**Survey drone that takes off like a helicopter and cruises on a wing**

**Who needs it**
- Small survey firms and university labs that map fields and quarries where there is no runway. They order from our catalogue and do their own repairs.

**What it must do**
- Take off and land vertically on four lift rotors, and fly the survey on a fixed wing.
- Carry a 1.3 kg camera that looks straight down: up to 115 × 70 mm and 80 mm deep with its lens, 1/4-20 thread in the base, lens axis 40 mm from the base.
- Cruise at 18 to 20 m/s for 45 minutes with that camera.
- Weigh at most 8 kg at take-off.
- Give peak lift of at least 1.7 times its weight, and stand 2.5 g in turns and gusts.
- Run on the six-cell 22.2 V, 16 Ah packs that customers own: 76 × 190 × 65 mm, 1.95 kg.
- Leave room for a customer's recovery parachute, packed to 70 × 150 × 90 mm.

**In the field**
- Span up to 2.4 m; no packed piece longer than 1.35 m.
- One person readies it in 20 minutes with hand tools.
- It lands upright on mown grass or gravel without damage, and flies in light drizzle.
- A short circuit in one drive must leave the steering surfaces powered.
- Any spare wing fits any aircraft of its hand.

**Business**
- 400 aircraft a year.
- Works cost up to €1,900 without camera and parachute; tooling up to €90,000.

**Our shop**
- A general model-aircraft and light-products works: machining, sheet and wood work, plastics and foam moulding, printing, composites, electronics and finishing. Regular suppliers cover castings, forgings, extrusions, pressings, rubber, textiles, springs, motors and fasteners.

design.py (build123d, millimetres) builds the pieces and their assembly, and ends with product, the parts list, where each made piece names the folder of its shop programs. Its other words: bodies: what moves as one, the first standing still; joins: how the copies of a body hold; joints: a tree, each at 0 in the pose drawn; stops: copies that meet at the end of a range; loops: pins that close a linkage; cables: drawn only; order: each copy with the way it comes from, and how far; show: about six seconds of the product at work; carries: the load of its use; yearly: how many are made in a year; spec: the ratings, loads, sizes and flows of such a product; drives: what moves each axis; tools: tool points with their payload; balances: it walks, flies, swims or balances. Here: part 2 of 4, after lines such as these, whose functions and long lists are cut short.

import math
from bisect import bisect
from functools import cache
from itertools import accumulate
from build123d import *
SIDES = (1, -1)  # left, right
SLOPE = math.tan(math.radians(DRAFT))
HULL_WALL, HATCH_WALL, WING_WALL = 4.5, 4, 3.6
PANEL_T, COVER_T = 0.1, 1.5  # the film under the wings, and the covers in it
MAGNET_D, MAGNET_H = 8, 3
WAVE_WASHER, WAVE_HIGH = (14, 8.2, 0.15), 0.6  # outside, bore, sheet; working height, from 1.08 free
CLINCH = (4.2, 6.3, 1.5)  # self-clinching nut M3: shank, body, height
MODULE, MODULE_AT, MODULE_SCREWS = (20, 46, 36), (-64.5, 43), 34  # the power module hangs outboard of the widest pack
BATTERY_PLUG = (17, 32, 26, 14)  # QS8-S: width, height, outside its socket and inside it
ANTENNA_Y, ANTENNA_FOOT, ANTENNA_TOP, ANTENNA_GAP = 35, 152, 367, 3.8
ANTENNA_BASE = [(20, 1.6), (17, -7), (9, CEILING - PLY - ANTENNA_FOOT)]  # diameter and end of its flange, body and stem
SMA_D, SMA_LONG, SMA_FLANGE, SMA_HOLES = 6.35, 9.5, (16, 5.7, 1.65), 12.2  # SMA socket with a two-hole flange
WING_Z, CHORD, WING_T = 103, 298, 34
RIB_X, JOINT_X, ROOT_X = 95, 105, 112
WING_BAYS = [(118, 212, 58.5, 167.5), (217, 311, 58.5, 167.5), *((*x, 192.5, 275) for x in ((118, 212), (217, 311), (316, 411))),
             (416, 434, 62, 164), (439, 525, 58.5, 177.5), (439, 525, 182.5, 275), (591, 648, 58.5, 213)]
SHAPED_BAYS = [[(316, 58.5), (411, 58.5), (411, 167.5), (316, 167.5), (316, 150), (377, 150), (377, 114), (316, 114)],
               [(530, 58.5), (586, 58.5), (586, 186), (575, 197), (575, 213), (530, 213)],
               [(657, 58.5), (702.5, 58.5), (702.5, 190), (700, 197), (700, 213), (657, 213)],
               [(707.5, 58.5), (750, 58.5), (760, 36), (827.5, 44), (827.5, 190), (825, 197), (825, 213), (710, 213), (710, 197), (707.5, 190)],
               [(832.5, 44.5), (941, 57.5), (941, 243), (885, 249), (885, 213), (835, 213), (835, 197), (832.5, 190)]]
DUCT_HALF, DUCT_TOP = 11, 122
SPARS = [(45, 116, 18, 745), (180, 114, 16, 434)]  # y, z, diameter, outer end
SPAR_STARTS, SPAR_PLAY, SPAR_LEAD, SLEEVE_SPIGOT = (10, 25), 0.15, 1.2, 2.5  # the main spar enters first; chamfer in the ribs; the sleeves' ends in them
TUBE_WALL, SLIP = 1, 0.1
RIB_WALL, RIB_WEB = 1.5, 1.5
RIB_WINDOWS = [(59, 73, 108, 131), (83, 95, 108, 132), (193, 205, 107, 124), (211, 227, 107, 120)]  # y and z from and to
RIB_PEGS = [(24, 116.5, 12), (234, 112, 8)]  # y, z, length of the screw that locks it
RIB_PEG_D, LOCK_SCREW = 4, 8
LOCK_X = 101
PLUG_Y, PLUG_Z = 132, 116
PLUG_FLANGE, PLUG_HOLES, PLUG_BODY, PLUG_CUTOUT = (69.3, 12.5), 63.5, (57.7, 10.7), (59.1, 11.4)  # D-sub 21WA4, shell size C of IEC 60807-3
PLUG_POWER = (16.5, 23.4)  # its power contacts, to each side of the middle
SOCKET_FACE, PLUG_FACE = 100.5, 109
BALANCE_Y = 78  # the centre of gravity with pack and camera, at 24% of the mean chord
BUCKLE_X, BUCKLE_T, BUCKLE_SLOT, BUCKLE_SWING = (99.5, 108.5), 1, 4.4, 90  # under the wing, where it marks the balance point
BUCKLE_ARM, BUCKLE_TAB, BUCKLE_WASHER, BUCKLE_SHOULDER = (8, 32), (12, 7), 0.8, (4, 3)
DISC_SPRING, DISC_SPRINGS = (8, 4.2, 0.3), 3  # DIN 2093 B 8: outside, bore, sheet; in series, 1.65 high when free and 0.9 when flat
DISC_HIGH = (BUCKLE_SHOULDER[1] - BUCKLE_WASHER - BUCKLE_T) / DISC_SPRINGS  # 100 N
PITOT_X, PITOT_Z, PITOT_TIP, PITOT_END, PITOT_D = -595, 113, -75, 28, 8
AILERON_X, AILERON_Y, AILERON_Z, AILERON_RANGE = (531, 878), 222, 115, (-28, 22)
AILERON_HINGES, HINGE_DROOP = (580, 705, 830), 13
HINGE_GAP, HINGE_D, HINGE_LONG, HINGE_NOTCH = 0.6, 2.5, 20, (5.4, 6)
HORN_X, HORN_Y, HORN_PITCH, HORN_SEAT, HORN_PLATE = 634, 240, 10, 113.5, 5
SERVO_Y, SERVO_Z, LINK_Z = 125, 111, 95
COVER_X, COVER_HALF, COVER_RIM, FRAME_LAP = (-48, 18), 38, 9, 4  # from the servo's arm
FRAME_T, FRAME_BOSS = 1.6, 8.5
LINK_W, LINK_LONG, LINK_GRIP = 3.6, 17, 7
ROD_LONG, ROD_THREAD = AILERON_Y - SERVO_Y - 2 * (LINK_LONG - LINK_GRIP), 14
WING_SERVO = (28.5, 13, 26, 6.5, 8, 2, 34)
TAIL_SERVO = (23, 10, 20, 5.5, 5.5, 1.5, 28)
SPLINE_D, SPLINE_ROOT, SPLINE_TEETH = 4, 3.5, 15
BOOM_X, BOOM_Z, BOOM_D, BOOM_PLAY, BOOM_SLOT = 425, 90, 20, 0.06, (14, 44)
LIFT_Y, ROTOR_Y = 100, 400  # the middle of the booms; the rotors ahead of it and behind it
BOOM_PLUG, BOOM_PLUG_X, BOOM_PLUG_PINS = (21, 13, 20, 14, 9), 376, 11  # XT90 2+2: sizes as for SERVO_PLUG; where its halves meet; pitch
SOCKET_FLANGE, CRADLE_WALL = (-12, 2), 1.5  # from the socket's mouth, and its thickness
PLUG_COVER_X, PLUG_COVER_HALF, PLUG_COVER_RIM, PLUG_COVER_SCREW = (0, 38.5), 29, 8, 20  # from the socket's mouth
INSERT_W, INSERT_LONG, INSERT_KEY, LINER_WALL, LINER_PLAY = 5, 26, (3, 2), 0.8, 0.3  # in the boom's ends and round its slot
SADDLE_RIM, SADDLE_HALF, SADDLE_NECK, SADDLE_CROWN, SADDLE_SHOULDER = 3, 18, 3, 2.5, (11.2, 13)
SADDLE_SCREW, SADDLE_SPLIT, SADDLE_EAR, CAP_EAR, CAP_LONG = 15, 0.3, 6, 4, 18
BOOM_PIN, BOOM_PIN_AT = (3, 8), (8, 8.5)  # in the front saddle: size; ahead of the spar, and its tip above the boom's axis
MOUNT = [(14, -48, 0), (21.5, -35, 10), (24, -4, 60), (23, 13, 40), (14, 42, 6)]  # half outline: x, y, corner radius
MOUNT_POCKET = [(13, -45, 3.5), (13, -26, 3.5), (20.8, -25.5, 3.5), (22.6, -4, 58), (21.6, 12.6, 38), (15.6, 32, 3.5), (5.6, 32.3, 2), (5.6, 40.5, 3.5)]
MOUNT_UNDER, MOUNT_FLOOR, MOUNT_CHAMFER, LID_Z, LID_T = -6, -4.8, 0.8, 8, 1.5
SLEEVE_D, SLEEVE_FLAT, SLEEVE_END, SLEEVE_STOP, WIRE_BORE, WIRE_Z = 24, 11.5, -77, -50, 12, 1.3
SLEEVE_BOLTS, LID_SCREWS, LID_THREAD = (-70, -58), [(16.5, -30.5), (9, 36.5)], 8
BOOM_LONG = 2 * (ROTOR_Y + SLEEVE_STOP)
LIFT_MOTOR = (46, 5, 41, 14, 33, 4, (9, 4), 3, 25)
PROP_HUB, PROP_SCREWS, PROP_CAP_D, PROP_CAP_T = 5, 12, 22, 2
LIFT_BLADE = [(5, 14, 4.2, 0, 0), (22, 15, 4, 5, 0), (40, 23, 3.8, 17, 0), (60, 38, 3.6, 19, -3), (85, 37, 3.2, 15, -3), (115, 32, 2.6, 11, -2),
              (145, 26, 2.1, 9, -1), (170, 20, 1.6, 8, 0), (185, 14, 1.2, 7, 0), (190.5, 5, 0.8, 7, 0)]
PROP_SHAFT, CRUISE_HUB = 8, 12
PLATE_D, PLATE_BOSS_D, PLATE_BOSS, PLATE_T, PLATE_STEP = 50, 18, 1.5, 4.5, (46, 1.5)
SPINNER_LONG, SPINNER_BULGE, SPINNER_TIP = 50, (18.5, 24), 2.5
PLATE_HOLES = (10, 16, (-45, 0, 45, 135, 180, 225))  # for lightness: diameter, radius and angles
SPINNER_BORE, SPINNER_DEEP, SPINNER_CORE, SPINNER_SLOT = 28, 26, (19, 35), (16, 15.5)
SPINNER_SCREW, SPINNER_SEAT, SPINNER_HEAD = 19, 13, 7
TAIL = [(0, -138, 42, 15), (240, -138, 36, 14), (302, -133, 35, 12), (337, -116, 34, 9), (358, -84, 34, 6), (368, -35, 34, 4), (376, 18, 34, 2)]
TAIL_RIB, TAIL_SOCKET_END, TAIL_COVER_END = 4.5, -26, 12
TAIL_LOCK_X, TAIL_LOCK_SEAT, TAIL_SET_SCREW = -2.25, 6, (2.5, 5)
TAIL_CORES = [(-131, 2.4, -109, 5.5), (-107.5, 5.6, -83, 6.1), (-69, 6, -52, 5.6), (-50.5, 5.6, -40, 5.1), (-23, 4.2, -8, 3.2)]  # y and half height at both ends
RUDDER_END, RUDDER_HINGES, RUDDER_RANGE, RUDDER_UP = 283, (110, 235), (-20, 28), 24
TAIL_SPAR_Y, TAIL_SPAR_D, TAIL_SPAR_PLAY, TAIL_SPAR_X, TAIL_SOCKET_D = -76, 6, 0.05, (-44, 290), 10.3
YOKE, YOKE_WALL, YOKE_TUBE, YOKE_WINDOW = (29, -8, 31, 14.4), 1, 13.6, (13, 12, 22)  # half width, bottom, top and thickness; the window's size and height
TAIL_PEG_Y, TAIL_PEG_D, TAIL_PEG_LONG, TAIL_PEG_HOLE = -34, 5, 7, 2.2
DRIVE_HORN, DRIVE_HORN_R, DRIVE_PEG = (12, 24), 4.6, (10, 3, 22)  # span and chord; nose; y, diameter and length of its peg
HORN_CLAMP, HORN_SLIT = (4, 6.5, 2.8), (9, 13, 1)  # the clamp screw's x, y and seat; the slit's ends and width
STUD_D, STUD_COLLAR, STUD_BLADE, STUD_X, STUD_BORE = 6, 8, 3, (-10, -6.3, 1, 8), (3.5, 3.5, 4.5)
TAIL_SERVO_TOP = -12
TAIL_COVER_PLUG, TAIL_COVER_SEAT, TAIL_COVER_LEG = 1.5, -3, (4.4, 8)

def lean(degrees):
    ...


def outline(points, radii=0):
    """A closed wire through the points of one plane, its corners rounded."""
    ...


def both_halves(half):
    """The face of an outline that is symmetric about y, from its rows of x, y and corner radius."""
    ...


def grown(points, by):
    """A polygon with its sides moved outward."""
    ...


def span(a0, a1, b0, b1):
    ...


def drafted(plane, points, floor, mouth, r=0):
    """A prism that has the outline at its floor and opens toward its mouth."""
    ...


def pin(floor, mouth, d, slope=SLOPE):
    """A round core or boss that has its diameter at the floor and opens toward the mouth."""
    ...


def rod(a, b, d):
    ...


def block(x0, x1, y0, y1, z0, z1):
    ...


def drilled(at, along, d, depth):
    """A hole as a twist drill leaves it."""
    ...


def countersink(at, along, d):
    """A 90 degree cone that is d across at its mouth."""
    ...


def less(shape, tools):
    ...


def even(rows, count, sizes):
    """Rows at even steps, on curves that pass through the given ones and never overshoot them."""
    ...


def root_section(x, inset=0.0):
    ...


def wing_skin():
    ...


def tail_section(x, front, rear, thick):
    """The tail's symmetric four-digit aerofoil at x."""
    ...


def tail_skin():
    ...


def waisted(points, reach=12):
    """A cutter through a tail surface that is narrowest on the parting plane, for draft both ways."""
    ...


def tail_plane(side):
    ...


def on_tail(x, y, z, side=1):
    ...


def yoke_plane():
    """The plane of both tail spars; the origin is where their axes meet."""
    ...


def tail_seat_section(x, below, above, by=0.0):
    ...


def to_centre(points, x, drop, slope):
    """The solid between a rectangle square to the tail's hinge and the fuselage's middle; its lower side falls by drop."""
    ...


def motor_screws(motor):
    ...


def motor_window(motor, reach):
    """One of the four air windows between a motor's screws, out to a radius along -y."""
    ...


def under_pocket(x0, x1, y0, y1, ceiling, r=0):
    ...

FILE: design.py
def spar_channel(y, z, d, end):
    flare = [(y - d / 2, z), (y - d / 2 - SLOPE * (z - WING_Z + 8), WING_Z - 8)]
    left, right = [Vector(100, *p) for p in flare], [Vector(100, 2 * y - a, b) for a, b in flare]
    edges = [Edge.make_three_point_arc(left[0], (100, y, z + d / 2), right[0]), *Wire.make_polygon(left + right[::-1], close=False).edges()]
    return Solid.extrude(Face(Wire(edges)), (end, 0, 0)) & under_pocket(90, end + 0.5, y - 20, y + 20, z + d)


def hinge_notch(x, y):
    return span(x - HINGE_NOTCH[0] / 2, x + HINGE_NOTCH[0] / 2, y - HINGE_NOTCH[1] / 2, y + HINGE_NOTCH[1] / 2)


def saddle_size(spar):
    """Its length along the boom, and its top above the boom's axis."""
    _, z, d, _ = spar
    return d + 2 * SADDLE_RIM, z + d / 2 + SADDLE_CROWN - BOOM_Z


@cache
def wing_hollows():
    """All that the lower half of the left wing's mould forms"""
    top, lap, frame = WING_Z + WING_T + 3, COVER_HALF + FRAME_LAP + 0.2, WING_Z + COVER_T + FRAME_T
    cradle, rim = BOOM_PLUG[0] / 2 + SLIP + CRADLE_WALL, PLUG_COVER_HALF + 0.2
    ceiling = Pos(0, 0, -WING_WALL) * wing_skin()
    return [
        under_pocket(80, ROOT_X, -20, CHORD + 20, top),  # the root face
        under_pocket(AILERON_X[0] - 1.5, AILERON_X[1] + 1.5, AILERON_Y - HINGE_GAP, CHORD + 20, top - 12),
        *(drafted(Plane.XY, hinge_notch(x, AILERON_Y), top - 13, WING_Z - 7) for x in AILERON_HINGES),
        *(ceiling & under_pocket(*bay, top) for bay in WING_BAYS),
        *(ceiling & drafted(Plane.XY, bay, top, WING_Z - 8) for bay in SHAPED_BAYS),
        *(spar_channel(*spar) for spar in SPARS),
        *(under_pocket(BOOM_X - SADDLE_NECK, BOOM_X + SADDLE_NECK, spar[0] - long / 2, spar[0] + long / 2, BOOM_Z + high) for spar in SPARS for long, high in [saddle_size(spar)]),
        under_pocket(101, HORN_X - 30, PLUG_Y - DUCT_HALF, PLUG_Y + DUCT_HALF, DUCT_TOP),
        under_pocket(102, ROOT_X + 12, PLUG_Y - 35, PLUG_Y + 35, DUCT_TOP + 2),  # for the plug
        under_pocket(BOOM_PLUG_X - BOOM_PLUG[2] - 0.2, BOOM_PLUG_X + 5, PLUG_Y - cradle, PLUG_Y + cradle, WING_Z + COVER_T + BOOM_PLUG[1]),
        under_pocket(BOOM_PLUG_X - FRAME_LAP - 0.2, BOOM_X - 7, PLUG_Y - rim, PLUG_Y + rim, frame),
        under_pocket(HORN_X + COVER_X[0] - FRAME_LAP - 0.2, HORN_X + COVER_X[1] + FRAME_LAP + 0.2, SERVO_Y - lap, SERVO_Y + lap, frame, 4)]


def pitot_slot():
    """In the right wing, before it is mirrored: the way for the two hoses"""
    return under_pocket(-PITOT_X - 3, -PITOT_X + 5, PITOT_END - 4, 63, 118)


@cache
def wing_blank():
    return less(wing_skin(), wing_hollows())


def wing_holes(side):
    """Drilled after moulding: for the hinges and, on the right, the pitot tube"""
    holes = [((side * x, AILERON_Y - HINGE_NOTCH[1] / 2 + 0.5, AILERON_Z), (0, -1, 0), HINGE_D, HINGE_LONG - 2) for x in AILERON_HINGES]
    return holes + [((PITOT_X, 2, PITOT_Z), (0, 1, 0), PITOT_D, PITOT_END - 1)] * (side < 0)


def make_left_wing():
    with BuildPart() as part:
        add(wing_blank())
        add([drilled(*hole) for hole in wing_holes(1)], mode=Mode.SUBTRACT)
    return part.part


def make_right_wing():
    with BuildPart() as part:
        add(wing_blank().cut(pitot_slot()))
        mirror(about=Plane.YZ, mode=Mode.REPLACE)
        add([drilled(*hole) for hole in wing_holes(-1)], mode=Mode.SUBTRACT)
    return part.part


def bevelled(x0, x1, y, z, up, down):
    """All that lies behind a hinge line at y, z between x0 and x1; the nose is bevelled for the throw both ways."""
    nose = [(y + HINGE_GAP, z), (y + HINGE_GAP + 20 * lean(up), z + 20), (y + 120, z + 20), (y + 120, z - 20), (y + HINGE_GAP + 20 * lean(down), z - 20)]
    return Solid.extrude(Face(outline([(x0, *p) for p in nose])), (x1 - x0, 0, 0))


@cache
def aileron_skin():
    blank = bevelled(*AILERON_X, AILERON_Y, AILERON_Z, AILERON_RANGE[1] + 3, 3 - AILERON_RANGE[0])
    seat = drafted(Plane.XY, span(HORN_X - 8.2, HORN_X + 8.2, HORN_Y - 4.2, HORN_Y + 4.2), HORN_SEAT, 130)
    return (wing_skin() & blank).cut(seat)


def aileron_hollows():
    """Notches for the hinges, and the draft of both ends."""
    return [*(drafted(Plane.XY, hinge_notch(x, AILERON_Y), 128, WING_Z - 7) for x in AILERON_HINGES),
            *(under_pocket(a, b, AILERON_Y - 9, CHORD + 9, 128) for a, b in ((AILERON_X[0] - 9, AILERON_X[0]), (AILERON_X[1], AILERON_X[1] + 9)))]


def aileron_holes(side):
    way = Vector(0, 1, -lean(HINGE_DROOP)).normalized()
    return [*((Vector(side * x, AILERON_Y, AILERON_Z) + way * 2.5, way, HINGE_D, HINGE_LONG - 2) for x in AILERON_HINGES),
            *(((side * HORN_X + k * HORN_PITCH / 2, HORN_Y, HORN_SEAT), (0, 0, -1), 2.2, HORN_SEAT - WING_Z + 1) for k in SIDES)]


def make_left_aileron():
    with BuildPart() as part:
        add(less(aileron_skin(), aileron_hollows()))
        add([drilled(*hole) for hole in aileron_holes(1)], mode=Mode.SUBTRACT)
    return part.part


def make_right_aileron():
    with BuildPart() as part:
        add(make_left_aileron())
        mirror(about=Plane.YZ, mode=Mode.REPLACE)
    return part.part


def rib_post(y, z0, z1, floor, mouth, wide=5.2):
    """An upright web in a root rib, for a screw."""
    return drafted(Plane.YZ, span(y - wide / 2, y + wide / 2, z0, z1), mouth, floor)


def root_rib(back, flange, posts):
    """A shallow tray on the wing's aerofoil: its web lies on the foam at back, and its rim on the joint."""
    out = math.copysign(1, JOINT_X - back)
    web, past = back + out * RIB_WEB, JOINT_X + out
    pocket = Solid.make_loft([root_section(web, RIB_WALL + 0.15), root_section(past, RIB_WALL)], ruled=True)
    bosses = [pin((past, y, z), (back, y, z), d + 5.2) for y, z, d, _ in SPARS] + [rib_post(y, WING_Z - 2, z, back, past, 11) for y, z, *_ in SPARS]
    bosses += [pin((flange, PLUG_Y + k * PLUG_HOLES / 2, PLUG_Z), (back, PLUG_Y + k * PLUG_HOLES / 2, PLUG_Z), 6) for k in SIDES]
    bosses += [rib_post(y, WING_Z - 2, 145, back, past, RIB_WALL) for y in (BALANCE_Y, 208, 258)]
    bosses += [rib_post(BALANCE_Y, WING_Z - 2, WING_Z + 11, back, past), *posts]
    holes = [pin((back - out, y, z), (past, y, z), d - 0.8, lean(0.6)) for y, z, d, _ in SPARS]  # cored small, to be reamed
    holes += [pin((back - 5 * out, PLUG_Y + k * PLUG_HOLES / 2, PLUG_Z), (past, PLUG_Y + k * PLUG_HOLES / 2, PLUG_Z), 1.7, lean(0.6)) for k in SIDES]
    wide, high = (size / 2 for size in PLUG_CUTOUT)
    holes += [drafted(Plane.YZ, span(PLUG_Y - wide, PLUG_Y + wide, PLUG_Z - high, PLUG_Z + high), back - out, past, 2)]
    holes += [drafted(Plane.YZ, span(*window), back - out, past, 2) for window in RIB_WINDOWS]
    return Solid.make_loft([root_section(back), root_section(JOINT_X, 0.15)], ruled=True).cut(less(pocket, bosses)), holes


def sleeve_seats():
    """In the back of a fuselage rib, which so lines the sleeves up with its holes."""
    return [pin((RIB_X + SLEEVE_SPIGOT, y, z), (RIB_X - 1, y, z), d + 2 * TUBE_WALL + 0.05, lean(0.6)) for y, z, d, _ in SPARS]


@cache
def fuselage_rib_blank():
    past = JOINT_X + 1
    posts = [rib_post(y, z, 145, RIB_X, past) for y, z, *_ in SPARS + RIB_PEGS] + [pin((past, y, z), (RIB_X, y, z), RIB_PEG_D + 4) for y, z, _ in RIB_PEGS]
    tray, holes = root_rib(RIB_X, SOCKET_FACE, posts)
    return less(tray, holes + sleeve_seats() + [pin((RIB_X - 1, y, z), (past, y, z), RIB_PEG_D + 0.2, lean(0.6)) for y, z, _ in RIB_PEGS])


@cache
def wing_rib_blank():
    tray, holes = root_rib(ROOT_X, PLUG_FACE, [])
    pegs = [pin((RIB_X + 2, y, z), (ROOT_X - 1, y, z), RIB_PEG_D - 0.1, lean(0.6)) for y, z, _ in RIB_PEGS]
    body = drafted(Plane.YZ, span(PLUG_Y - PLUG_CUTOUT[0] / 2 - SLIP, PLUG_Y + PLUG_CUTOUT[0] / 2 + SLIP, PLUG_Z - 5, PLUG_Z + 5), ROOT_X, ROOT_X + 4)
    bosses = [pin((ROOT_X + 3, PLUG_Y + k * PLUG_HOLES / 2, PLUG_Z), (ROOT_X, PLUG_Y + k * PLUG_HOLES / 2, PLUG_Z), 6).cut(body) for k in SIDES]
    return less(tray.fuse(*pegs, *bosses), holes)


def rib_threads(kind, side):
    """The M3 holes that are tapped in a rib after moulding: start, way and depth."""
    buckle = [((side * BUCKLE_X[kind == "wing"], BALANCE_Y, WING_Z), (0, 0, 1), 9)]
    locks = [((side * LOCK_X, y, z + 24), (0, 0, -1), 24) for y, z, *_ in SPARS + RIB_PEGS]
    return buckle + locks * (kind == "fuselage")


def tapped_rib(kind, side):
    """One jig reams the spar holes of all four ribs, so that any wing fits any fuselage."""
    with BuildPart() as part:
        add(wing_rib_blank() if kind == "wing" else fuselage_rib_blank())
        add([rod((RIB_X, y, z), (ROOT_X, y, z), d) for y, z, d, _ in SPARS], mode=Mode.SUBTRACT)
        if kind == "fuselage":
            add([countersink((JOINT_X, y, z), (-1, 0, 0), d + 2 * SPAR_LEAD) for y, z, d, _ in SPARS], mode=Mode.SUBTRACT)
        if side < 0:
            mirror(about=Plane.YZ, mode=Mode.REPLACE)
        add([rod(at, Vector(at) + Vector(way) * depth, 3) for at, way, depth in rib_threads(kind, side)], mode=Mode.SUBTRACT)
    return part.part


def make_left_fuselage_rib():
    return tapped_rib("fuselage", 1)


def make_right_fuselage_rib():
    return tapped_rib("fuselage", -1)


def make_left_wing_rib():
    return tapped_rib("wing", 1)


def make_right_wing_rib():
    return tapped_rib("wing", -1)


def servo_ears(servo):
    """Where a servo's two ear holes lie along its case, from the shaft."""
    length, _, _, shaft, _, _, pitch = servo
    return [shaft - length / 2 + k * pitch / 2 for k in SIDES]


def cover_screws():
    return [(x, side * (COVER_HALF - COVER_RIM / 2)) for x in (COVER_X[0] + COVER_RIM, COVER_X[1] - COVER_RIM) for side in SIDES]


def make_servo_frame():
    """Bonded between two of the wing's ribs; it takes the cover's screws"""
    with BuildPart() as part:
        with BuildSketch():
            with Locations((sum(COVER_X) / 2, 0)):
                RectangleRounded(COVER_X[1] - COVER_X[0] + 2 * FRAME_LAP, 2 * (COVER_HALF + FRAME_LAP), 4)
                RectangleRounded(COVER_X[1] - COVER_X[0] - 2 * COVER_RIM, 2 * (COVER_HALF - COVER_RIM), 3, mode=Mode.SUBTRACT)
        extrude(amount=FRAME_T)
        with BuildSketch():
            with Locations(*cover_screws()):
                Circle(2.6)
        extrude(amount=FRAME_BOSS)
        with Locations(*[(x, y, FRAME_BOSS) for x, y in cover_screws()]):
            Hole(0.9)
    return part.part


def make_servo_cover():
    """Carries the aileron's servo on two lugs; the origin is under the servo's arm"""
    face, axis = -5 - WING_SERVO[4], SERVO_Z - WING_Z
    with BuildPart() as part:
        with BuildSketch():
            with Locations((sum(COVER_X) / 2, 0)):
                RectangleRounded(COVER_X[1] - COVER_X[0], 2 * COVER_HALF, 4)
            RectangleRounded(3.6, 25, 1, mode=Mode.SUBTRACT)
            with Locations(*cover_screws()):
                Circle(1.2, mode=Mode.SUBTRACT)
        extrude(amount=COVER_T)
        for y in servo_ears(WING_SERVO):
            add(drafted(Plane.XY, span(face - 6, face - 0.1, y - 2.1, y + 2.1), axis + 3.5, COVER_T))
            add(rod((face + 1, y, axis), (face - 7, y, axis), 1.8), mode=Mode.SUBTRACT)
    return part.part

def plug_cover_screws():
    return [(PLUG_COVER_SCREW, side * (PLUG_COVER_HALF - PLUG_COVER_RIM / 2)) for side in SIDES]


def make_plug_cradle():
    """Bonded between two foam walls in the wing: it holds the boom's socket by its flange, and takes the cover's screws.
    The origin is under the socket's mouth, on the wing's underside"""
    wide, high, long, _, _ = BOOM_PLUG
    inner, outer, (flange, thick) = wide / 2 + SLIP, wide / 2 + SLIP + CRADLE_WALL, SOCKET_FLANGE
    with BuildPart() as part:
        add(block(-long, -0.3, -outer, outer, 0, COVER_T + high))
        with BuildSketch(Plane.XY.offset(COVER_T)):
            Polygon(*span(-FRAME_LAP, PLUG_COVER_X[1], -PLUG_COVER_HALF, PLUG_COVER_HALF), align=None)
            Polygon(*span(-0.3, PLUG_COVER_X[1] + 1, PLUG_COVER_RIM - PLUG_COVER_HALF, PLUG_COVER_HALF - PLUG_COVER_RIM), align=None, mode=Mode.SUBTRACT)
        extrude(amount=FRAME_T)
        add([rod((x, y, COVER_T), (x, y, COVER_T + 6), 5.2) for x, y in plug_cover_screws()])
        add([block(-long, 0, -inner, inner, COVER_T, 20), block(flange - SLIP, flange + thick + SLIP, -outer, outer, COVER_T, 20)], mode=Mode.SUBTRACT)
        add([rod((x, y, 0), (x, y, 9), 1.8) for x, y in plug_cover_screws()], mode=Mode.SUBTRACT)
    return part.part


def make_plug_cover():
    with BuildPart() as part:
        with BuildSketch():
            add(Face(outline(span(*PLUG_COVER_X, -PLUG_COVER_HALF, PLUG_COVER_HALF), 2)))
            with Locations(*plug_cover_screws()):
                Circle(1.2, mode=Mode.SUBTRACT)
        extrude(amount=COVER_T)
    return part.part


def make_pushrod():
    with BuildPart() as part:  # M2 at both ends
        Cylinder(1, ROD_LONG, align=(Align.CENTER, Align.CENTER, Align.MIN))
    return part.part


# ---------------------------------------------------------------- Booms and motor mounts

def saddle_section(spar):
    """The extruded section of a boom saddle, about the boom's axis."""
    with BuildSketch() as section:
        add(both_halves([(SADDLE_HALF, SADDLE_SPLIT, 0.5), (SADDLE_HALF, SADDLE_EAR, 0.5), (SADDLE_SHOULDER[0], SADDLE_EAR, 2),
                         (SADDLE_NECK, SADDLE_SHOULDER[1], 2), (SADDLE_NECK, saddle_size(spar)[1], 1)]))
        Circle((BOOM_D - BOOM_PLAY) / 2, mode=Mode.SUBTRACT)
    return section.sketch


def boom_saddle(spar):
    """Slid on a spar and bonded with it into the wing, whose pocket sets its place; its cap's screws take 0.3 N m"""
    _, z, d, _ = spar
    with BuildPart() as part:
        extrude(saddle_section(spar), amount=saddle_size(spar)[0] / 2, both=True)
        add(rod((-30, z - BOOM_Z, 0), (30, z - BOOM_Z, 0), d), mode=Mode.SUBTRACT)
        add([countersink((k * SADDLE_NECK, z - BOOM_Z, 0), (-k, 0, 0), d + 1) for k in SIDES], mode=Mode.SUBTRACT)
        add([rod((k * SADDLE_SCREW, 0, 0), (k * SADDLE_SCREW, 20, 0), 3) for k in SIDES], mode=Mode.SUBTRACT)
    return part.part


def boom_pin_hole():
    return (0, BOOM_PIN_AT[1], BOOM_PIN_AT[0]), (0, 1, 0), BOOM_PIN[0], BOOM_PIN[1]


def make_front_saddle():
    """Its pin enters the boom, and sets the rotors upright and in their place."""
    with BuildPart() as part:
        add(boom_saddle(SPARS[0]))
        add(drilled(*boom_pin_hole()), mode=Mode.SUBTRACT)
    return part.part


def make_rear_saddle():
    return boom_saddle(SPARS[1])


def cap_section():
    with BuildSketch() as section:
        Circle(BOOM_D / 2 + 2)
        with Locations((0, -SADDLE_SPLIT - CAP_EAR / 2)):
            RectangleRounded(2 * SADDLE_HALF, CAP_EAR, 0.5)
        split(bisect_by=Plane.XZ.offset(SADDLE_SPLIT), keep=Keep.TOP)
        Circle((BOOM_D - BOOM_PLAY) / 2, mode=Mode.SUBTRACT)
    return section.sketch


def make_saddle_cap():
    with BuildPart() as part:
        extrude(cap_section(), amount=CAP_LONG / 2, both=True)
        add([rod((k * SADDLE_SCREW, 0, 0), (k * SADDLE_SCREW, -20, 0), 3.4) for k in SIDES], mode=Mode.SUBTRACT)
    return part.part


def make_boom_insert():
    """Bonded in a boom's end, so that the mount's bolts clamp through solid material; the leads pass on both sides.
    Its key stops in the boom's notch with the holes in line; the origin is that of the mount"""
    end = SLEEVE_STOP - 0.2
    with BuildPart() as part:
        with BuildSketch(Plane.XZ.offset(-end)):
            Circle(BOOM_D / 2 - TUBE_WALL - SLIP)
            Rectangle(INSERT_W, BOOM_D, mode=Mode.INTERSECT)
        extrude(amount=INSERT_LONG)
        chamfer(part.edges().group_by(Axis.Y)[0], 0.6)
        add(block(SLIP - INSERT_KEY[0] / 2, INSERT_KEY[0] / 2 - SLIP, SLEEVE_STOP - INSERT_KEY[1], end, 0, BOOM_D / 2 - 0.3))
        with Locations(*[(0, y) for y in SLEEVE_BOLTS]):
            Hole(1.7)
    return part.part


def make_boom_liner():
    """A grommet that keeps the leads off the carbon edges of the boom's slot; the origin is on the boom's axis"""
    with BuildPart() as part:
        with BuildSketch():
            for less_by, mode in ((LINER_PLAY, Mode.ADD), (LINER_PLAY + 2 * LINER_WALL, Mode.SUBTRACT)):
                RectangleRounded(BOOM_SLOT[0] - less_by, BOOM_SLOT[1] - less_by, 4 - less_by / 2, mode=mode)
        extrude(amount=WING_Z - BOOM_Z - 0.5)
        add(rod((0, -BOOM_SLOT[1], 0), (0, BOOM_SLOT[1], 0), BOOM_D - 2 * TUBE_WALL - 1), mode=Mode.SUBTRACT)
    return part.part


def make_motor_mount():
    """A hollow pod for the controller, with a sleeve for the boom; the origin is where the rotor's and the boom's axes cross."""
    with BuildPart() as part:
        extrude(Pos(0, 0, MOUNT_UNDER) * both_halves(MOUNT), amount=LID_Z - MOUNT_UNDER, dir=(0, 0, 1))
        chamfer([edge for edge in part.edges().group_by(Axis.Z)[0] if edge.center().Y > MOUNT[0][1]], MOUNT_CHAMFER)
        add(rod((0, SLEEVE_END, 0), (0, MOUNT[0][1], 0), SLEEVE_D) & block(-20, 20, SLEEVE_END, 0, -SLEEVE_FLAT, SLEEVE_FLAT))
        extrude(Pos(0, 0, MOUNT_FLOOR) * both_halves(MOUNT_POCKET), amount=30, dir=(0, 0, 1), mode=Mode.SUBTRACT)
        add(rod((0, SLEEVE_END, 0), (0, SLEEVE_STOP, 0), BOOM_D), mode=Mode.SUBTRACT)
        add(pin((0, SLEEVE_END + 0.5, 0), (0, SLEEVE_END, 0), BOOM_D, 1), mode=Mode.SUBTRACT)  # lead-in
        add(rod((0, SLEEVE_STOP, WIRE_Z), (0, MOUNT_POCKET[0][1] + 2, WIRE_Z), WIRE_BORE), mode=Mode.SUBTRACT)
        with Locations(*[(0, y, SLEEVE_FLAT) for y in SLEEVE_BOLTS]):
            Hole(1.6)
        add([rod((side * x, y, LID_Z), (side * x, y, LID_Z - LID_THREAD), 3) for x, y in LID_SCREWS for side in SIDES], mode=Mode.SUBTRACT)
        add([drilled((side * x, y, LID_Z), (0, 0, -1), 2.5, LID_THREAD + 2) for x, y in LID_SCREWS for side in SIDES], mode=Mode.SUBTRACT)
    return part.part


# ---------------------------------------------------------------- Spinner

def spinner_profile():
    """The ogive from base to tip as arcs, each with start, middle and end in radius and height."""
    tip = [(SPINNER_TIP * math.cos(a), SPINNER_LONG - SPINNER_TIP * (1 - math.sin(a))) for a in map(math.radians, (38, 64, 90))]
    return [((PLATE_D / 2, 0), SPINNER_BULGE, tip[0]), tuple(tip)]


def make_spinner():
    with BuildPart() as part:
        with BuildSketch(Plane.XZ):
            with BuildLine():
                for arc in spinner_profile():
                    ThreePointArc(*arc)
                Polyline((0, SPINNER_LONG), (0, 0), (PLATE_D / 2, 0))
            make_face()
        revolve(axis=Axis.Z)
        add([rod((0, 0, 0), (0, 0, deep), d) for d, deep in (PLATE_STEP, (SPINNER_BORE, SPINNER_DEEP), SPINNER_CORE)], mode=Mode.SUBTRACT)
        with BuildSketch(Plane.YZ):  # for the blades
            RectangleRounded(SPINNER_SLOT[0], 2 * SPINNER_SLOT[1], 5)
        extrude(amount=PLATE_D, both=True, mode=Mode.SUBTRACT)
        for k in SIDES:
            add([rod((0, k * SPINNER_SCREW, 0), (0, k * SPINNER_SCREW, 40), 2.7), rod((0, k * SPINNER_SCREW, SPINNER_SEAT), (0, k * SPINNER_SCREW, 40), SPINNER_HEAD)], mode=Mode.SUBTRACT)
    return part.part


def plate_holes():
    return [Vector(PLATE_HOLES[1], 0).rotate(Axis.Z, angle) for angle in PLATE_HOLES[2]]


def make_spinner_plate():
    """z = 0 bears on the motor's hub."""
    top = PLATE_BOSS + PLATE_T
    with BuildPart() as part:
        add(rod((0, 0, 0), (0, 0, PLATE_BOSS), PLATE_BOSS_D))
        add(rod((0, 0, PLATE_BOSS), (0, 0, top - PLATE_STEP[1]), PLATE_D))
        add(rod((0, 0, PLATE_BOSS), (0, 0, top), PLATE_STEP[0] - 0.1))
        chamfer(part.edges().sort_by(Axis.Z)[-1], 0.4)
        Hole(PROP_SHAFT / 2)
        with GridLocations(0, 2 * SPINNER_SCREW, 1, 2):
            Hole(1.25)  # M2.5
        with Locations(*plate_holes()):
            Hole(PLATE_HOLES[0] / 2)
    return part.part


# ---------------------------------------------------------------- Tail; the same pieces serve left and right

def tail_panel_blank():
    cut = [(-9, -150), (TAIL_RIB, -150), (TAIL_RIB, -DRIVE_HORN_R - 1), (DRIVE_HORN[0] + 1, -DRIVE_HORN_R - 1), (DRIVE_HORN[0] + 1, -HINGE_GAP),
           (RUDDER_END + 1.5, -HINGE_GAP), (RUDDER_END + 1.5, 60), (-9, 60)]
    return less(tail_skin(), [waisted(cut), *(waisted(hinge_notch(x, 0), 11) for x in RUDDER_HINGES)])


def tail_panel_holes():
    return [((x, -HINGE_NOTCH[1] / 2 + 0.5, 0), (0, -1, 0), HINGE_D, HINGE_LONG - 2) for x in RUDDER_HINGES]


def tail_spar_room():
    return rod((TAIL_SPAR_X[0], TAIL_SPAR_Y, 0), (TAIL_SPAR_X[1], TAIL_SPAR_Y, 0), TAIL_SPAR_D - TAIL_SPAR_PLAY)


def make_tail_panel():
    with BuildPart() as part:
        add(tail_panel_blank())
        add([tail_spar_room(), *(drilled(*hole) for hole in tail_panel_holes())], mode=Mode.SUBTRACT)
    return part.part


def ruddervator_blank():
    root = [(-9, -9), (DRIVE_HORN[0], -9), (DRIVE_HORN[0], DRIVE_HORN[1]), (2, DRIVE_HORN[1]), (2, 60), (-9, 60)]
    cuts = [waisted(root), waisted(span(RUDDER_END, RUDDER_END + 20, -9, 60)), *(waisted(hinge_notch(x, 0)) for x in RUDDER_HINGES)]
    return less(tail_skin() & bevelled(1, RUDDER_END + 5, 0, 0, RUDDER_RANGE[1] + 2, RUDDER_RANGE[1] + 2), cuts)


def ruddervator_holes():
    y, d, long = DRIVE_PEG
    return [((DRIVE_HORN[0], y, 0), (1, 0, 0), d, long + 1), *(((x, HINGE_NOTCH[1] / 2 - 0.5, 0), (0, 1, 0), HINGE_D, HINGE_LONG - 2) for x in RUDDER_HINGES)]


def make_ruddervator():
    with BuildPart() as part:
        add(ruddervator_blank())
        add([drilled(*hole) for hole in ruddervator_holes()], mode=Mode.SUBTRACT)
    return part.part


def tail_plate(back, start, end):
    """A plate on the tail's aerofoil between the foam at back and the joint, from start to end along the chord."""
    _, front, rear, thick = TAIL[0]
    plate = Solid.make_loft([tail_section(back, front, rear, thick), tail_section(0, front + 0.1, rear, thick - 0.2)], ruled=True)
    return plate & drafted(Plane.YZ, span(start, end, -20, 20), -back, 2 * back)


def tail_rib(back, end):
    """The plate from the leading edge, cored from the foam's side."""
    cores = [drafted(Plane.YZ, [(a, -h), (b, -k), (b, k), (a, h)], math.copysign(RIB_WEB, back), 1.2 * back, 1) for a, h, b, k in TAIL_CORES if b < end]
    return less(tail_plate(back, TAIL[0][1] - 9, end), cores)


def tail_lock(y, d):
    return rod((TAIL_LOCK_X, y, -10), (TAIL_LOCK_X, y, 10), d)


def tail_rib_blank():
    peg = pin((-TAIL_PEG_LONG, TAIL_PEG_Y, 0), (0, TAIL_PEG_Y, 0), TAIL_PEG_D - 0.3)
    return tail_rib(TAIL_RIB, -DRIVE_HORN_R - 1).fuse(peg).cut(pin((TAIL_RIB, TAIL_SPAR_Y, 0), (0, TAIL_SPAR_Y, 0), TAIL_SPAR_D + SLIP, lean(0.6)))


def make_tail_rib():
    """The panel's side of the tail joint; the lock screw goes into its peg from below, and pulls it tight against the socket."""
    with BuildPart() as part:
        add(tail_rib_blank())
        add(tail_lock(TAIL_PEG_Y, 2), mode=Mode.SUBTRACT)  # M2
    return part.part


def tail_socket_core():
    """The spar's bore as moulded, before it is reamed."""
    return pin((TAIL_SPAR_X[0], TAIL_SPAR_Y, 0), (0, TAIL_SPAR_Y, 0), TAIL_SPAR_D - 1.2, lean(0.5))


def tail_stub(play=0.0):
    return pin((TAIL_SPAR_X[0] - 4 * play, TAIL_SPAR_Y, 0), (-TAIL_RIB, TAIL_SPAR_Y, 0), TAIL_SOCKET_D + play, lean(0.6))


def tail_socket_blank():
    plate = tail_rib(-TAIL_RIB, TAIL_SOCKET_END).fuse(tail_stub())
    seats = [block(-TAIL_RIB, 0, TAIL_PEG_Y - 2.3, TAIL_PEG_Y + 2.3, *sorted((k * TAIL_LOCK_SEAT, k * 10))) for k in SIDES]  # for the lock screw's head
    return less(plate, [tail_socket_core(), pin((-TAIL_RIB, TAIL_PEG_Y, 0), (0, TAIL_PEG_Y, 0), TAIL_PEG_D + 0.1, lean(0.6)), *seats])


def make_tail_socket():
    """The fuselage's side of the tail joint: it takes the peg, and the spar in a reamed bore with a set screw."""
    with BuildPart() as part:
        add(tail_socket_blank())
        add(rod((TAIL_SPAR_X[0], TAIL_SPAR_Y, 0), (0, TAIL_SPAR_Y, 0), TAIL_SPAR_D), mode=Mode.SUBTRACT)
        add(countersink((0, TAIL_SPAR_Y, 0), (-1, 0, 0), TAIL_SPAR_D + 1), mode=Mode.SUBTRACT)
        add([tail_lock(TAIL_PEG_Y, TAIL_PEG_HOLE), tail_lock(TAIL_SPAR_Y, TAIL_SET_SCREW[0])], mode=Mode.SUBTRACT)
    return part.part


def make_tail_yoke():
    """Bonded between the fuselage's halves: it ties both tail sockets together, and its rim spreads their load into the foam"""
    half, bottom, top, thick = YOKE
    to_yoke = yoke_plane().location.inverse() * tail_plane(1).location
    with BuildPart() as part:
        add(block(0, half, bottom, top, -thick / 2, thick / 2))
        add([block(0, half - YOKE_WALL, bottom + YOKE_WALL, top - YOKE_WALL, *sorted((k * YOKE_WALL / 2, k * thick))) for k in SIDES], mode=Mode.SUBTRACT)
        add((to_yoke * rod((-60, TAIL_SPAR_Y, 0), (0, TAIL_SPAR_Y, 0), YOKE_TUBE)) & block(0, half, bottom, top, -thick, thick))
        add(to_yoke * tail_stub(0.2), mode=Mode.SUBTRACT)
        mirror(about=Plane.YZ)
        with BuildSketch():  # for the servos' leads and plugs
            with Locations((0, YOKE_WINDOW[2])):
                RectangleRounded(*YOKE_WINDOW[:2], 2)
        extrude(amount=YOKE_WALL, both=True, mode=Mode.SUBTRACT)
    return part.part


def make_tail_servo_cover():
    """The rear end of the fuselage's tail rib: it shuts the servo's opening, keeps the drive stud, and clamps the servo's ears with two legs."""
    _, width, _, _, ears, ear, _ = TAIL_SERVO
    rear, front = servo_ears(TAIL_SERVO)
    along, across = TAIL_COVER_LEG
    with BuildPart() as part:
        add(tail_plate(-TAIL_RIB, TAIL_SOCKET_END + 0.6, TAIL_COVER_END))
        add(block(-TAIL_RIB - TAIL_COVER_PLUG, -TAIL_RIB, front - along / 2, rear + along / 2, -width / 2, width / 2))
        for y in (front, rear):
            add(block(TAIL_SERVO_TOP - ears + ear, -TAIL_RIB, y - along / 2, y + along / 2, -across / 2, across / 2))
            add([rod((1, y, 0), (TAIL_SERVO_TOP - ears, y, 0), 2.4), rod((1, y, 0), (TAIL_COVER_SEAT, y, 0), 4.6)], mode=Mode.SUBTRACT)
        add(rod((1, 0, 0), (TAIL_SERVO_TOP, 0, 0), STUD_D + 0.5), mode=Mode.SUBTRACT)
    return part.part


def make_drive_horn():
    """Bonded into the ruddervator's root; a screw draws its slit jaws shut on the stud's blade, so that the drive has no play."""
    wide, chord = DRIVE_HORN
    y, d, long = DRIVE_PEG
    with BuildPart() as part:
        with BuildSketch(Plane.YZ.offset(STUD_X[2])):
            Circle(DRIVE_HORN_R)
            Polygon((0, -DRIVE_HORN_R), (chord, -3.2), (chord, 3.2), (0, DRIVE_HORN_R), align=None)
        extrude(amount=wide - STUD_X[2])
        add(rod((wide, y, 0), (wide + long, y, 0), d))
        add(block(0, HORN_SLIT[0], -chord, STUD_D / 2 + 0.3, -STUD_BLADE / 2, STUD_BLADE / 2), mode=Mode.SUBTRACT)
        chamfer([edge for edge in part.edges().group_by(Axis.X)[0].filter_by(Axis.Y) if edge.center().Y < 0], 0.5)
        add(block(0, HORN_SLIT[0], 0, HORN_SLIT[1], -HORN_SLIT[2] / 2, HORN_SLIT[2] / 2), mode=Mode.SUBTRACT)
        add(rod((*HORN_CLAMP[:2], -9), (*HORN_CLAMP[:2], 9), 2.2), mode=Mode.SUBTRACT)
        for k in SIDES:  # either side takes the head or the nut
            with BuildSketch(Plane.XY.offset(k * HORN_CLAMP[2])):
                with Locations(HORN_CLAMP[:2]):
                    RegularPolygon(2.1, 6, major_radius=False, rotation=30)
            extrude(amount=3 * k, mode=Mode.SUBTRACT)
    return part.part


def spline_points():
    """The serration of a micro servo's shaft."""
    return [tuple(round(d / 2 * f(math.pi * k / SPLINE_TEETH), 4) for f in (math.cos, math.sin)) for k, d in enumerate((SPLINE_D, SPLINE_ROOT) * SPLINE_TEETH)]


def make_drive_stud():
    """Pushed snugly on the servo's spline, and kept there by the servo's cover; z runs along the hinge"""
    back, collar, shoulder, tip = STUD_X
    with BuildPart() as part:
        add([rod((0, 0, back), (0, 0, collar), STUD_COLLAR), rod((0, 0, collar), (0, 0, tip), STUD_D)])
        chamfer(part.edges().sort_by(Axis.Z)[-1], 0.5)
        add([block(-5, 5, STUD_BLADE / 2, 5, shoulder - 0.2, tip), block(-5, 5, -5, -STUD_BLADE / 2, shoulder - 0.2, tip)], mode=Mode.SUBTRACT)
        add(drilled((0, 0, back), (0, 0, 1), STUD_BORE[0], STUD_BORE[2]), mode=Mode.SUBTRACT)
        extrude(Face(outline([(x, y, back) for x, y in spline_points()])), amount=STUD_BORE[1], dir=(0, 0, 1), mode=Mode.SUBTRACT)
    return part.part


def make_tail_servo_seat():
    """Holds both tail servos in line with their hinges"""
    length, width, height, shaft, ears, _, _ = TAIL_SERVO
    face = TAIL_SERVO_TOP - ears
    with BuildPart() as part:
        add(to_centre(tail_seat_section(face, -5, 11.6), 0, 10, 0))
        add(tail_plane(1) * block(TAIL_SERVO_TOP - height - 0.3, 0, shaft - length - 0.2, shaft + 0.2, -20, width / 2 + 0.2), mode=Mode.SUBTRACT)
        add([rod(on_tail(face + 1, y, 0), on_tail(face - 7, y, 0), 1.8) for y in servo_ears(TAIL_SERVO)], mode=Mode.SUBTRACT)
        add(block(-1, 12, 770, 803, 70, 99), mode=Mode.SUBTRACT)  # for the leads and their plugs
        extrude(Face(outline([(x, 793, z) for x, z in ((-1, 100.5), (6.5, 100.5), (14, 106), (14, 120), (-1, 120))])), amount=31, dir=(0, 1, 0), mode=Mode.SUBTRACT)
        mirror(about=Plane.YZ)
    return part.part


# ---------------------------------------------------------------- Bought pieces

STANDING, SOCKET_DEEP = (Align.CENTER, Align.CENTER, Align.MIN), 1.5


def turned(profile):
    return Solid.revolve(Face(outline([(r, 0, z) for r, z in profile])), 360, Axis.Z)


def screw(kind, d, length):
    """A "cap", "button" or "tapping" screw; the shank points to -z."""
    head, high = {"cap": ({2: 3.8, 2.5: 4.5, 3: 5.5, 4: 7}.get(d), d), "button": (1.9 * d, 0.55 * d), "tapping": (1.9 * d, 0.83 * d)}[kind]
    tip, point = (0.1 * d, 0.8 * d) if kind == "tapping" else (0.38 * d, 0.12 * d)
    crown = {"cap": [(head / 2, 0), (head / 2, 0.9 * high), (head / 2 - 0.1 * high, high)]}.get(
        kind, [(head / 2, 0), (head / 2, 0.2 * high), (0.44 * head, 0.55 * high), (0.34 * head, 0.85 * high), (0.24 * head, high)])
    with BuildPart() as part:
        add(turned([(0, -length), (tip, -length), (d / 2, point - length), (d / 2, 0), *crown, (0, high)]))
        with BuildSketch(Plane.XY.offset(high)):
            RegularPolygon((0.46 if kind == "cap" else 0.38) * d, 6)
        extrude(amount=-0.4 * d, mode=Mode.SUBTRACT)
    return part.part


def set_screw(d, long):
    """Its nylon tip, on z = 0, spares the carbon."""
    with BuildPart() as part:
        add(turned([(0, 0), (d / 4, 0), (d / 4, d / 4), (0.4 * d, d / 4), (d / 2, 0.35 * d), (d / 2, long - 0.1 * d), (0.4 * d, long), (0, long)]))
        with BuildSketch(Plane.XY.offset(long)):
            RegularPolygon(d / 4, 6, major_radius=False)
        extrude(amount=-0.6 * d, mode=Mode.SUBTRACT)
    return part.part


def make_buckle_screw():
    """Its shoulder's end, on z = 0, bears on the rib."""
    d, long = BUCKLE_SHOULDER
    with BuildPart() as part:
        add(turned([(0, -6), (1.2, -6), (1.5, -5.7), (1.5, 0), (d / 2, 0), (d / 2, long), (4, long), (4, long + 1.4), (3.4, long + 2), (0, long + 2)]))
        with BuildSketch(Plane.XY.offset(long + 2)):
            RegularPolygon(1, 6, major_radius=False)
        extrude(amount=-1.5, mode=Mode.SUBTRACT)
    return part.part


def make_clinch_nut():
    shank, body, high = CLINCH
    return turned([(1.5, -0.9), (shank / 2, -0.9), (shank / 2, 0), (body / 2, 0), (body / 2, high), (1.5, high)])


def spar_tube(d, play, long, plugs=0):
    """Carbon tube, ground to slide in a bore of d and chamfered; plugs: how far both ends are filled."""
    with BuildPart() as part:
        Cylinder((d - play) / 2, long, align=STANDING)
        chamfer(part.edges().filter_by(GeomType.CIRCLE), 0.5)
        add(rod((0, 0, plugs), (0, 0, long - plugs), d - 2 * TUBE_WALL), mode=Mode.SUBTRACT)
    return part.part


def make_wave_washer():
    outside, bore, sheet = WAVE_WASHER
    wave, turns = (WAVE_HIGH - sheet) / 2, [math.radians(10 * k) for k in range(36)]
    rims = [Edge.make_spline([(d / 2 * math.cos(a), d / 2 * math.sin(a), wave + wave * math.cos(3 * a)) for a in turns], periodic=True) for d in (bore, outside)]
    with BuildPart() as part:
        extrude(Face.make_surface_from_curves(*rims), amount=sheet, dir=(0, 0, 1))
    return part.part


def make_disc_spring():
    """As it is fitted, about the middle of its height."""
    outside, bore, sheet = DISC_SPRING
    half = DISC_HIGH / 2
    return turned([(outside / 2, -half), (outside / 2, sheet - half), (bore / 2, half), (bore / 2, half - sheet)])


def nut(d, flats, high, collar=0.0):
    with BuildPart() as part:
        with BuildSketch():
            RegularPolygon(flats / 2, 6, major_radius=False)
        extrude(amount=high)
        Cylinder(0.45 * flats, high + collar, align=STANDING)
        Hole(d / 2)
    return part.part


def ring(outer, inner, high):
    with BuildPart() as part:
        Cylinder(outer / 2, high, align=STANDING)
        Hole(inner / 2)
    return part.part


def case(size, r=2.0, sockets=()):
    """A boxed unit standing on z = 0, with the sockets of its plugs in the top."""
    with BuildPart() as part:
        with BuildSketch():
            RectangleRounded(size[0], size[1], r)
        extrude(amount=size[2])
        chamfer(part.edges().group_by(Axis.Z)[-1], 0.6)
        for x, y, wide in sockets:
            with Locations((x, y, size[2])):
                Box(wide, 5, 2 * SOCKET_DEEP, mode=Mode.SUBTRACT)
    return part.part


def make_magnet():
    with BuildPart() as part:
        Cylinder(MAGNET_D / 2, MAGNET_H, align=STANDING)
    return part.part


def make_boom():
    """Roll-wrapped carbon tube, supplied cut, slotted and drilled."""
    with BuildPart() as part:
        add(rod((0, -BOOM_LONG / 2, 0), (0, BOOM_LONG / 2, 0), BOOM_D - BOOM_PLAY))
        add(rod((0, -BOOM_LONG / 2, 0), (0, BOOM_LONG / 2, 0), BOOM_D - 2 * TUBE_WALL), mode=Mode.SUBTRACT)
        add([rod((0, end * (ROTOR_Y + y), -15), (0, end * (ROTOR_Y + y), 15), 3.2) for y in SLEEVE_BOLTS for end in SIDES], mode=Mode.SUBTRACT)
        with BuildSketch():  # for the leads, the saddle's pin and the inserts' keys
            with Locations((0, PLUG_Y - LIFT_Y)):
                RectangleRounded(*BOOM_SLOT, 4)
            with Locations((0, SPARS[0][0] - BOOM_PIN_AT[0] - LIFT_Y)):
                Circle((BOOM_PIN[0] + SLIP) / 2)
            with GridLocations(0, BOOM_LONG, 1, 2):
                Rectangle(INSERT_KEY[0], 2 * INSERT_KEY[1])
        extrude(amount=BOOM_D, mode=Mode.SUBTRACT)
    return part.part


def motor_base(motor):
    can, base, _, _, high, _, (bearing, wide), thread, _ = motor
    top = high - 8.5
    with BuildPart() as part:
        add(turned([(bearing / 2, 0), (can / 2, 0), (can / 2, base - 2), (can / 2 - 2, base), (bearing / 2 + 2, base), (bearing / 2 + 2, top), (bearing / 2, top),
                    (bearing / 2, top - wide), (bearing / 2 - 1, top - wide), (bearing / 2 - 1, 1.5 + wide), (bearing / 2, 1.5 + wide)]))
        with Locations(*motor_screws(motor)):
            Hole(thread / 2)
        with BuildSketch():  # air windows; the one for the leads is open to the rim
            with PolarLocations(0, 4):
                add(motor_window(motor, can / 2 - 3.5))
            add(motor_window(motor, can))
        extrude(amount=base, mode=Mode.SUBTRACT)
    return part.part


def stator_foot(motor):
    _, base, _, stack, high, *_ = motor
    return (base + high - 7 - stack) / 2


def motor_stator(motor):
    """Twelve wound teeth."""
    _, _, stator, stack, _, _, (bearing, _), _, _ = motor
    with BuildPart() as part:
        with BuildSketch(Plane.XY.offset(stator_foot(motor))):
            Circle(11.5)
            with PolarLocations(15, 12):
                Rectangle(8, 5.2)
            with PolarLocations(stator / 2 - 0.5, 12):
                Rectangle(2.4, 8.4)
            Circle(stator / 2, mode=Mode.INTERSECT)
            Circle(bearing / 2 + 2, mode=Mode.SUBTRACT)
        extrude(amount=stack)
    return part.part


def motor_can(motor):
    """The steel ring with its fourteen magnets."""
    can, base, stator, _, high, *_ = motor
    with BuildPart() as part:
        with BuildSketch(Plane.XY.offset(base + 1)):
            Circle(can / 2)
            Circle(stator / 2 + 0.3, mode=Mode.SUBTRACT)
            with PolarLocations(stator / 2 + 0.3, 14):
                Rectangle(2.2, 2, mode=Mode.SUBTRACT)
        extrude(amount=high - 9 - base)
    return part.part


def motor_bell(motor, stud, stud_long):
    """The spoked end of the rotor, with its shaft, retaining collar and propeller stud."""
    can, _, _, _, high, shaft, *_ = motor
    with BuildPart() as part:
        add(turned([(0, 0.3), (shaft / 2 + 1, 0.3), (shaft / 2 + 1, 1.4), (shaft / 2, 1.4), (shaft / 2, high - 8.4), (shaft / 2 + 0.8, high - 8.4), (shaft / 2 + 0.8, high - 7.5),
                    (9, high - 7.5), (10, high - 4), (can / 2 - 3, high - 8), (can / 2, high - 8), (can / 2, high - 6.5), (10.5, high - 1.2), (10, high),
                    (stud / 2, high), (stud / 2, high + stud_long), (0, high + stud_long)]))
        with BuildSketch(Plane.XY.offset(high - 9)):
            with PolarLocations(0, 7):
                Polygon((12.5, -2.2), (can / 2 - 3.5, -5.6), (can / 2 - 3.5, 5.6), (12.5, 2.2), align=None)
        extrude(amount=9, mode=Mode.SUBTRACT)
    return part.part


def make_lift_bell():
    high = LIFT_MOTOR[4]
    with BuildPart() as part:
        add(motor_bell(LIFT_MOTOR, 4, PROP_HUB + 2))
        add([rod((0, k * PROP_SCREWS / 2, high), (0, k * PROP_SCREWS / 2, high - 6), 3) for k in SIDES], mode=Mode.SUBTRACT)
    return part.part


def propeller(rows, turn, hub, bore, holes=()):
    """Two twisted blades along x; turn is 1 if it runs anticlockwise, seen from +z."""
    sections = []
    for r, chord, thick, angle, sweep in even(rows, 32, 2):
        along = Vector(0, math.cos(math.radians(angle)), math.sin(math.radians(angle)))
        sections.append(Wire([Edge.make_ellipse(chord / 2, thick / 2, Plane(Vector(r, 0, hub / 2) + along * sweep, x_dir=along, z_dir=(1, 0, 0)))]))
    with BuildPart() as part:
        Cylinder(10, hub, align=STANDING)
        with PolarLocations(0, 2):
            add(Solid.make_loft(sections))
        add([rod((0, y, -1), (0, y, hub + 1), d) for y, d in [(0, bore), *holes]], mode=Mode.SUBTRACT)
        if turn < 0:
            mirror(about=Plane.XZ, mode=Mode.REPLACE)
    return part.part


def lift_propeller(turn):
    return propeller(LIFT_BLADE, turn, PROP_HUB, 4.05, [(k * PROP_SCREWS / 2, 3.2) for k in SIDES])


def servo_case(servo):
    """The shaft stands on z; the case's top is z = 0."""
    length, width, height, shaft, ears, ear, pitch = servo
    with BuildPart() as part:
        add(block(shaft - length, shaft, -width / 2, width / 2, -height, 0))
        fillet(part.edges().filter_by(Axis.Z), 1)
        add(block(servo_ears(servo)[1] - 2.2, servo_ears(servo)[0] + 2.2, -width / 2 + 1, width / 2 - 1, -ears, ear - ears))
        Cylinder(width / 2 - 1, 1.5, align=STANDING)
        add([rod((0, 0, -4), (0, 0, 2), SPLINE_D + 0.08), *(rod((x, 0, -ears), (x, 0, 0), 2.3) for x in servo_ears(servo))], mode=Mode.SUBTRACT)
    return part.part


def make_tail_servo_spline():
    with BuildPart() as part:
        add(rod((0, 0, -3.95), (0, 0, STUD_X[0] - TAIL_SERVO_TOP), SPLINE_D))
        extrude(Face(outline([(x, y, STUD_X[0] - TAIL_SERVO_TOP) for x, y in spline_points()])), amount=STUD_BORE[1] - 0.2, dir=(0, 0, 1))
    return part.part

def make_wing_servo_arm():
    reach = SERVO_Z - LINK_Z
    with BuildPart() as part:
        add([rod((0, 0, -3.95), (0, 0, 2), SPLINE_D), rod((0, 0, 1.6), (0, 0, 6), 7)])
        with BuildSketch(Plane.XY.offset(4)):
            with Locations((0, -reach / 2)):
                SlotCenterToCenter(reach, 5, rotation=90)
            with Locations((0, -reach)):
                Circle(1, mode=Mode.SUBTRACT)
        extrude(amount=2)
    return part.part


def make_ball_link():
    with BuildPart() as part:
        add([rod((-LINK_W / 2, 0, 0), (LINK_W / 2, 0, 0), 6), rod((0, 2, 0), (0, LINK_LONG, 0), 3.5)])
        add([rod((-3, 0, 0), (3, 0, 0), 2.06), rod((0, LINK_LONG - LINK_GRIP - 3, 0), (0, LINK_LONG, 0), 2)], mode=Mode.SUBTRACT)
    return part.part


def make_control_horn():
    """The origin is on the aileron's hinge line."""
    foot, y, hole = WING_Z - AILERON_Z, HORN_Y - AILERON_Y, LINK_Z - AILERON_Z
    with BuildPart() as part:
        add(block(-8, 8, y - 8, y + 8, foot - 1.5, foot))
        add(Solid.extrude(Face(outline([(-1, y - 7, foot - 1), (-1, y + 7, foot - 1), (-1, -3, hole - 5), (-1, -4, hole + 2)], [0, 0, 2.5, 2])), (2, 0, 0)))
        add([rod((-2, 0, hole), (2, 0, hole), 2), *(rod((k * HORN_PITCH / 2, y, foot - 2), (k * HORN_PITCH / 2, y, foot), 2.2) for k in SIDES)], mode=Mode.SUBTRACT)
    return part.part


def make_horn_plate():
    with BuildPart() as part:
        with BuildSketch():
            RectangleRounded(16, 8, 2)
            with GridLocations(HORN_PITCH, 0, 2, 1):
                Circle(1, mode=Mode.SUBTRACT)
        extrude(amount=HORN_PLATE)
    return part.part


def make_hinge_fork():
    with BuildPart() as part:
        add([rod((-2.2, 0, 0), (2.2, 0, 0), 3.6), block(-2.2, 2.2, -2.8, 0, -1.2, 1.2)])
        add(block(-0.8, 0.8, -2, 2, -2, 2), mode=Mode.SUBTRACT)
        add([rod((-1, 0, 0), (1, 0, 0), 1.2), rod((0, -2.4, 0), (0, -HINGE_LONG, 0), HINGE_D)])
    return part.part


def make_hinge_eye():
    with BuildPart() as part:
        add([rod((-0.72, 0, 0), (0.72, 0, 0), 3.6), block(-0.72, 0.72, 0, 2.8, -1, 1), rod((0, 2.4, 0), (0, HINGE_LONG, 0), HINGE_D)])
        add(rod((-1, 0, 0), (1, 0, 0), 1.28), mode=Mode.SUBTRACT)
    return part.part


def wing_connector(plug):
    """D-sub 21WA4: four power and seventeen signal contacts; z = 0 bears on the rib."""
    with BuildPart() as part:
        with BuildSketch():
            RectangleRounded(*PLUG_FLANGE, 1)
            with GridLocations(PLUG_HOLES, 0, 2, 1):
                Circle(1.55, mode=Mode.SUBTRACT)
        extrude(amount=1)
        with BuildSketch():
            RectangleRounded(*PLUG_BODY, 2.5)
        extrude(amount=-9)
        with BuildSketch(Plane.XY.offset(1)):
            if plug:
                RectangleRounded(56.4, 9.4, 3)
                RectangleRounded(55.4, 8.3, 2.5, mode=Mode.SUBTRACT)
            else:
                RectangleRounded(54.8, 7.9, 2.4)
            with Locations(*[(k * x, 0) for k in SIDES for x in PLUG_POWER]):
                Circle(1.8 if plug else 1.85, mode=Mode.ADD if plug else Mode.SUBTRACT)
            for count, y in ((9, 1.42), (8, -1.42)):
                with Locations((0, y)), GridLocations(2.77, 0, count, 1):
                    Circle(0.5 if plug else 0.55, mode=Mode.ADD if plug else Mode.SUBTRACT)
        extrude(amount=6)
    return part.part


def lead_connector(size, plug):
    """One half of a keyed pair that meets on x = 0 and lies on z = 0; the plug is on +x, and snug in the socket."""
    wide, high, socket, grip, nose = size
    wall = high / 8
    key = [(-wide / 2 + wall, wall), (wide / 2 - wall, wall), (wide / 2 - wall, high - 2 * wall), (wide / 2 - 2 * wall, high - wall), (-wide / 2 + wall, high - wall)]
    with BuildPart() as part:
        add(block(*((0, grip) if plug else (-socket, 0)), -wide / 2, wide / 2, 0, high))
        fillet(part.edges().filter_by(Axis.X), wall)
        extrude(Face(outline([(0, p.X, p.Y) for p in grown(key, 0.02 * plug)])), amount=nose - 0.1 * plug, dir=(-1, 0, 0), mode=Mode.ADD if plug else Mode.SUBTRACT)
    return part.part


def make_boom_socket():
    (x, thick), half = SOCKET_FLANGE, BOOM_PLUG[0] / 2
    with BuildPart() as part:
        add(lead_connector(BOOM_PLUG, False))
        add([block(x, x + thick, *sorted((k * (half - 2), k * (half + CRADLE_WALL))), 0, BOOM_PLUG[1]) for k in SIDES])
    return part.part


def make_antenna():
    """It tightens on the end of its socket's barrel, clear of the screws' heads."""
    top, deep = ANTENNA_TOP - ANTENNA_FOOT - ANTENNA_BASE[0][1] - ANTENNA_GAP, SMA_LONG - ANTENNA_GAP
    with BuildPart() as part:
        add(turned([(SMA_D / 2, 0), (5.5, 0), (6, 1), (6, 44), (5.4, 45), (5.4, 47), (6, 48), (5.8, 58), (2.8, top), (0, top), (0, deep), (SMA_D / 2, deep)]))
        fillet(part.edges().group_by(Axis.Z)[-1], 2)
    return part.part


def make_antenna_socket():
    """z = 0 bears on the antenna's base."""
    with BuildPart() as part:
        with BuildSketch():
            SlotOverall(*SMA_FLANGE[:2])
            with GridLocations(SMA_HOLES, 0, 2, 1):
                Circle(1.3, mode=Mode.SUBTRACT)
        extrude(amount=SMA_FLANGE[2])
        add([rod((0, 0, 0), (0, 0, SMA_LONG), SMA_D), rod((0, 0, 0), (0, 0, -6), 4.2)])
    return part.part


def make_pitot():
    long = PITOT_END - PITOT_TIP
    with BuildPart() as part:
        add(turned([(1, 0), (PITOT_D / 2, 0), (PITOT_D / 2, long - 30), (2.5, long - 12), (2.5, long - 2), (1.4, long), (1, long)]))
    return part.part


def band(wide, high, across, thick):
    """A strap or cable tie, drawn tight round a rectangle."""
    with BuildPart() as part:
        with BuildSketch():
            RectangleRounded(wide + 2 * thick, high + 2 * thick, 1.3 * thick)
            Rectangle(wide, high, mode=Mode.SUBTRACT)
        extrude(amount=across / 2, both=True)
    return part.part


def battery_plug_nose(play):
    wide, high, _, deep = BATTERY_PLUG
    return block(2 - wide / 2 - play, wide / 2 - 2 + play, -MODULE[1] / 2, deep + play - MODULE[1] / 2, 2 - play, high - 3 + play)


def make_power_module():
    """Its QS8-S socket opens toward -y; two tapped holes in its top take the screws through the deck."""
    with BuildPart() as part:
        add(case(MODULE))
        add(battery_plug_nose(0.1), mode=Mode.SUBTRACT)
        add([rod((0, k * MODULE_SCREWS / 2, MODULE[2]), (0, k * MODULE_SCREWS / 2, MODULE[2] - 6), 3) for k in SIDES], mode=Mode.SUBTRACT)
    return part.part
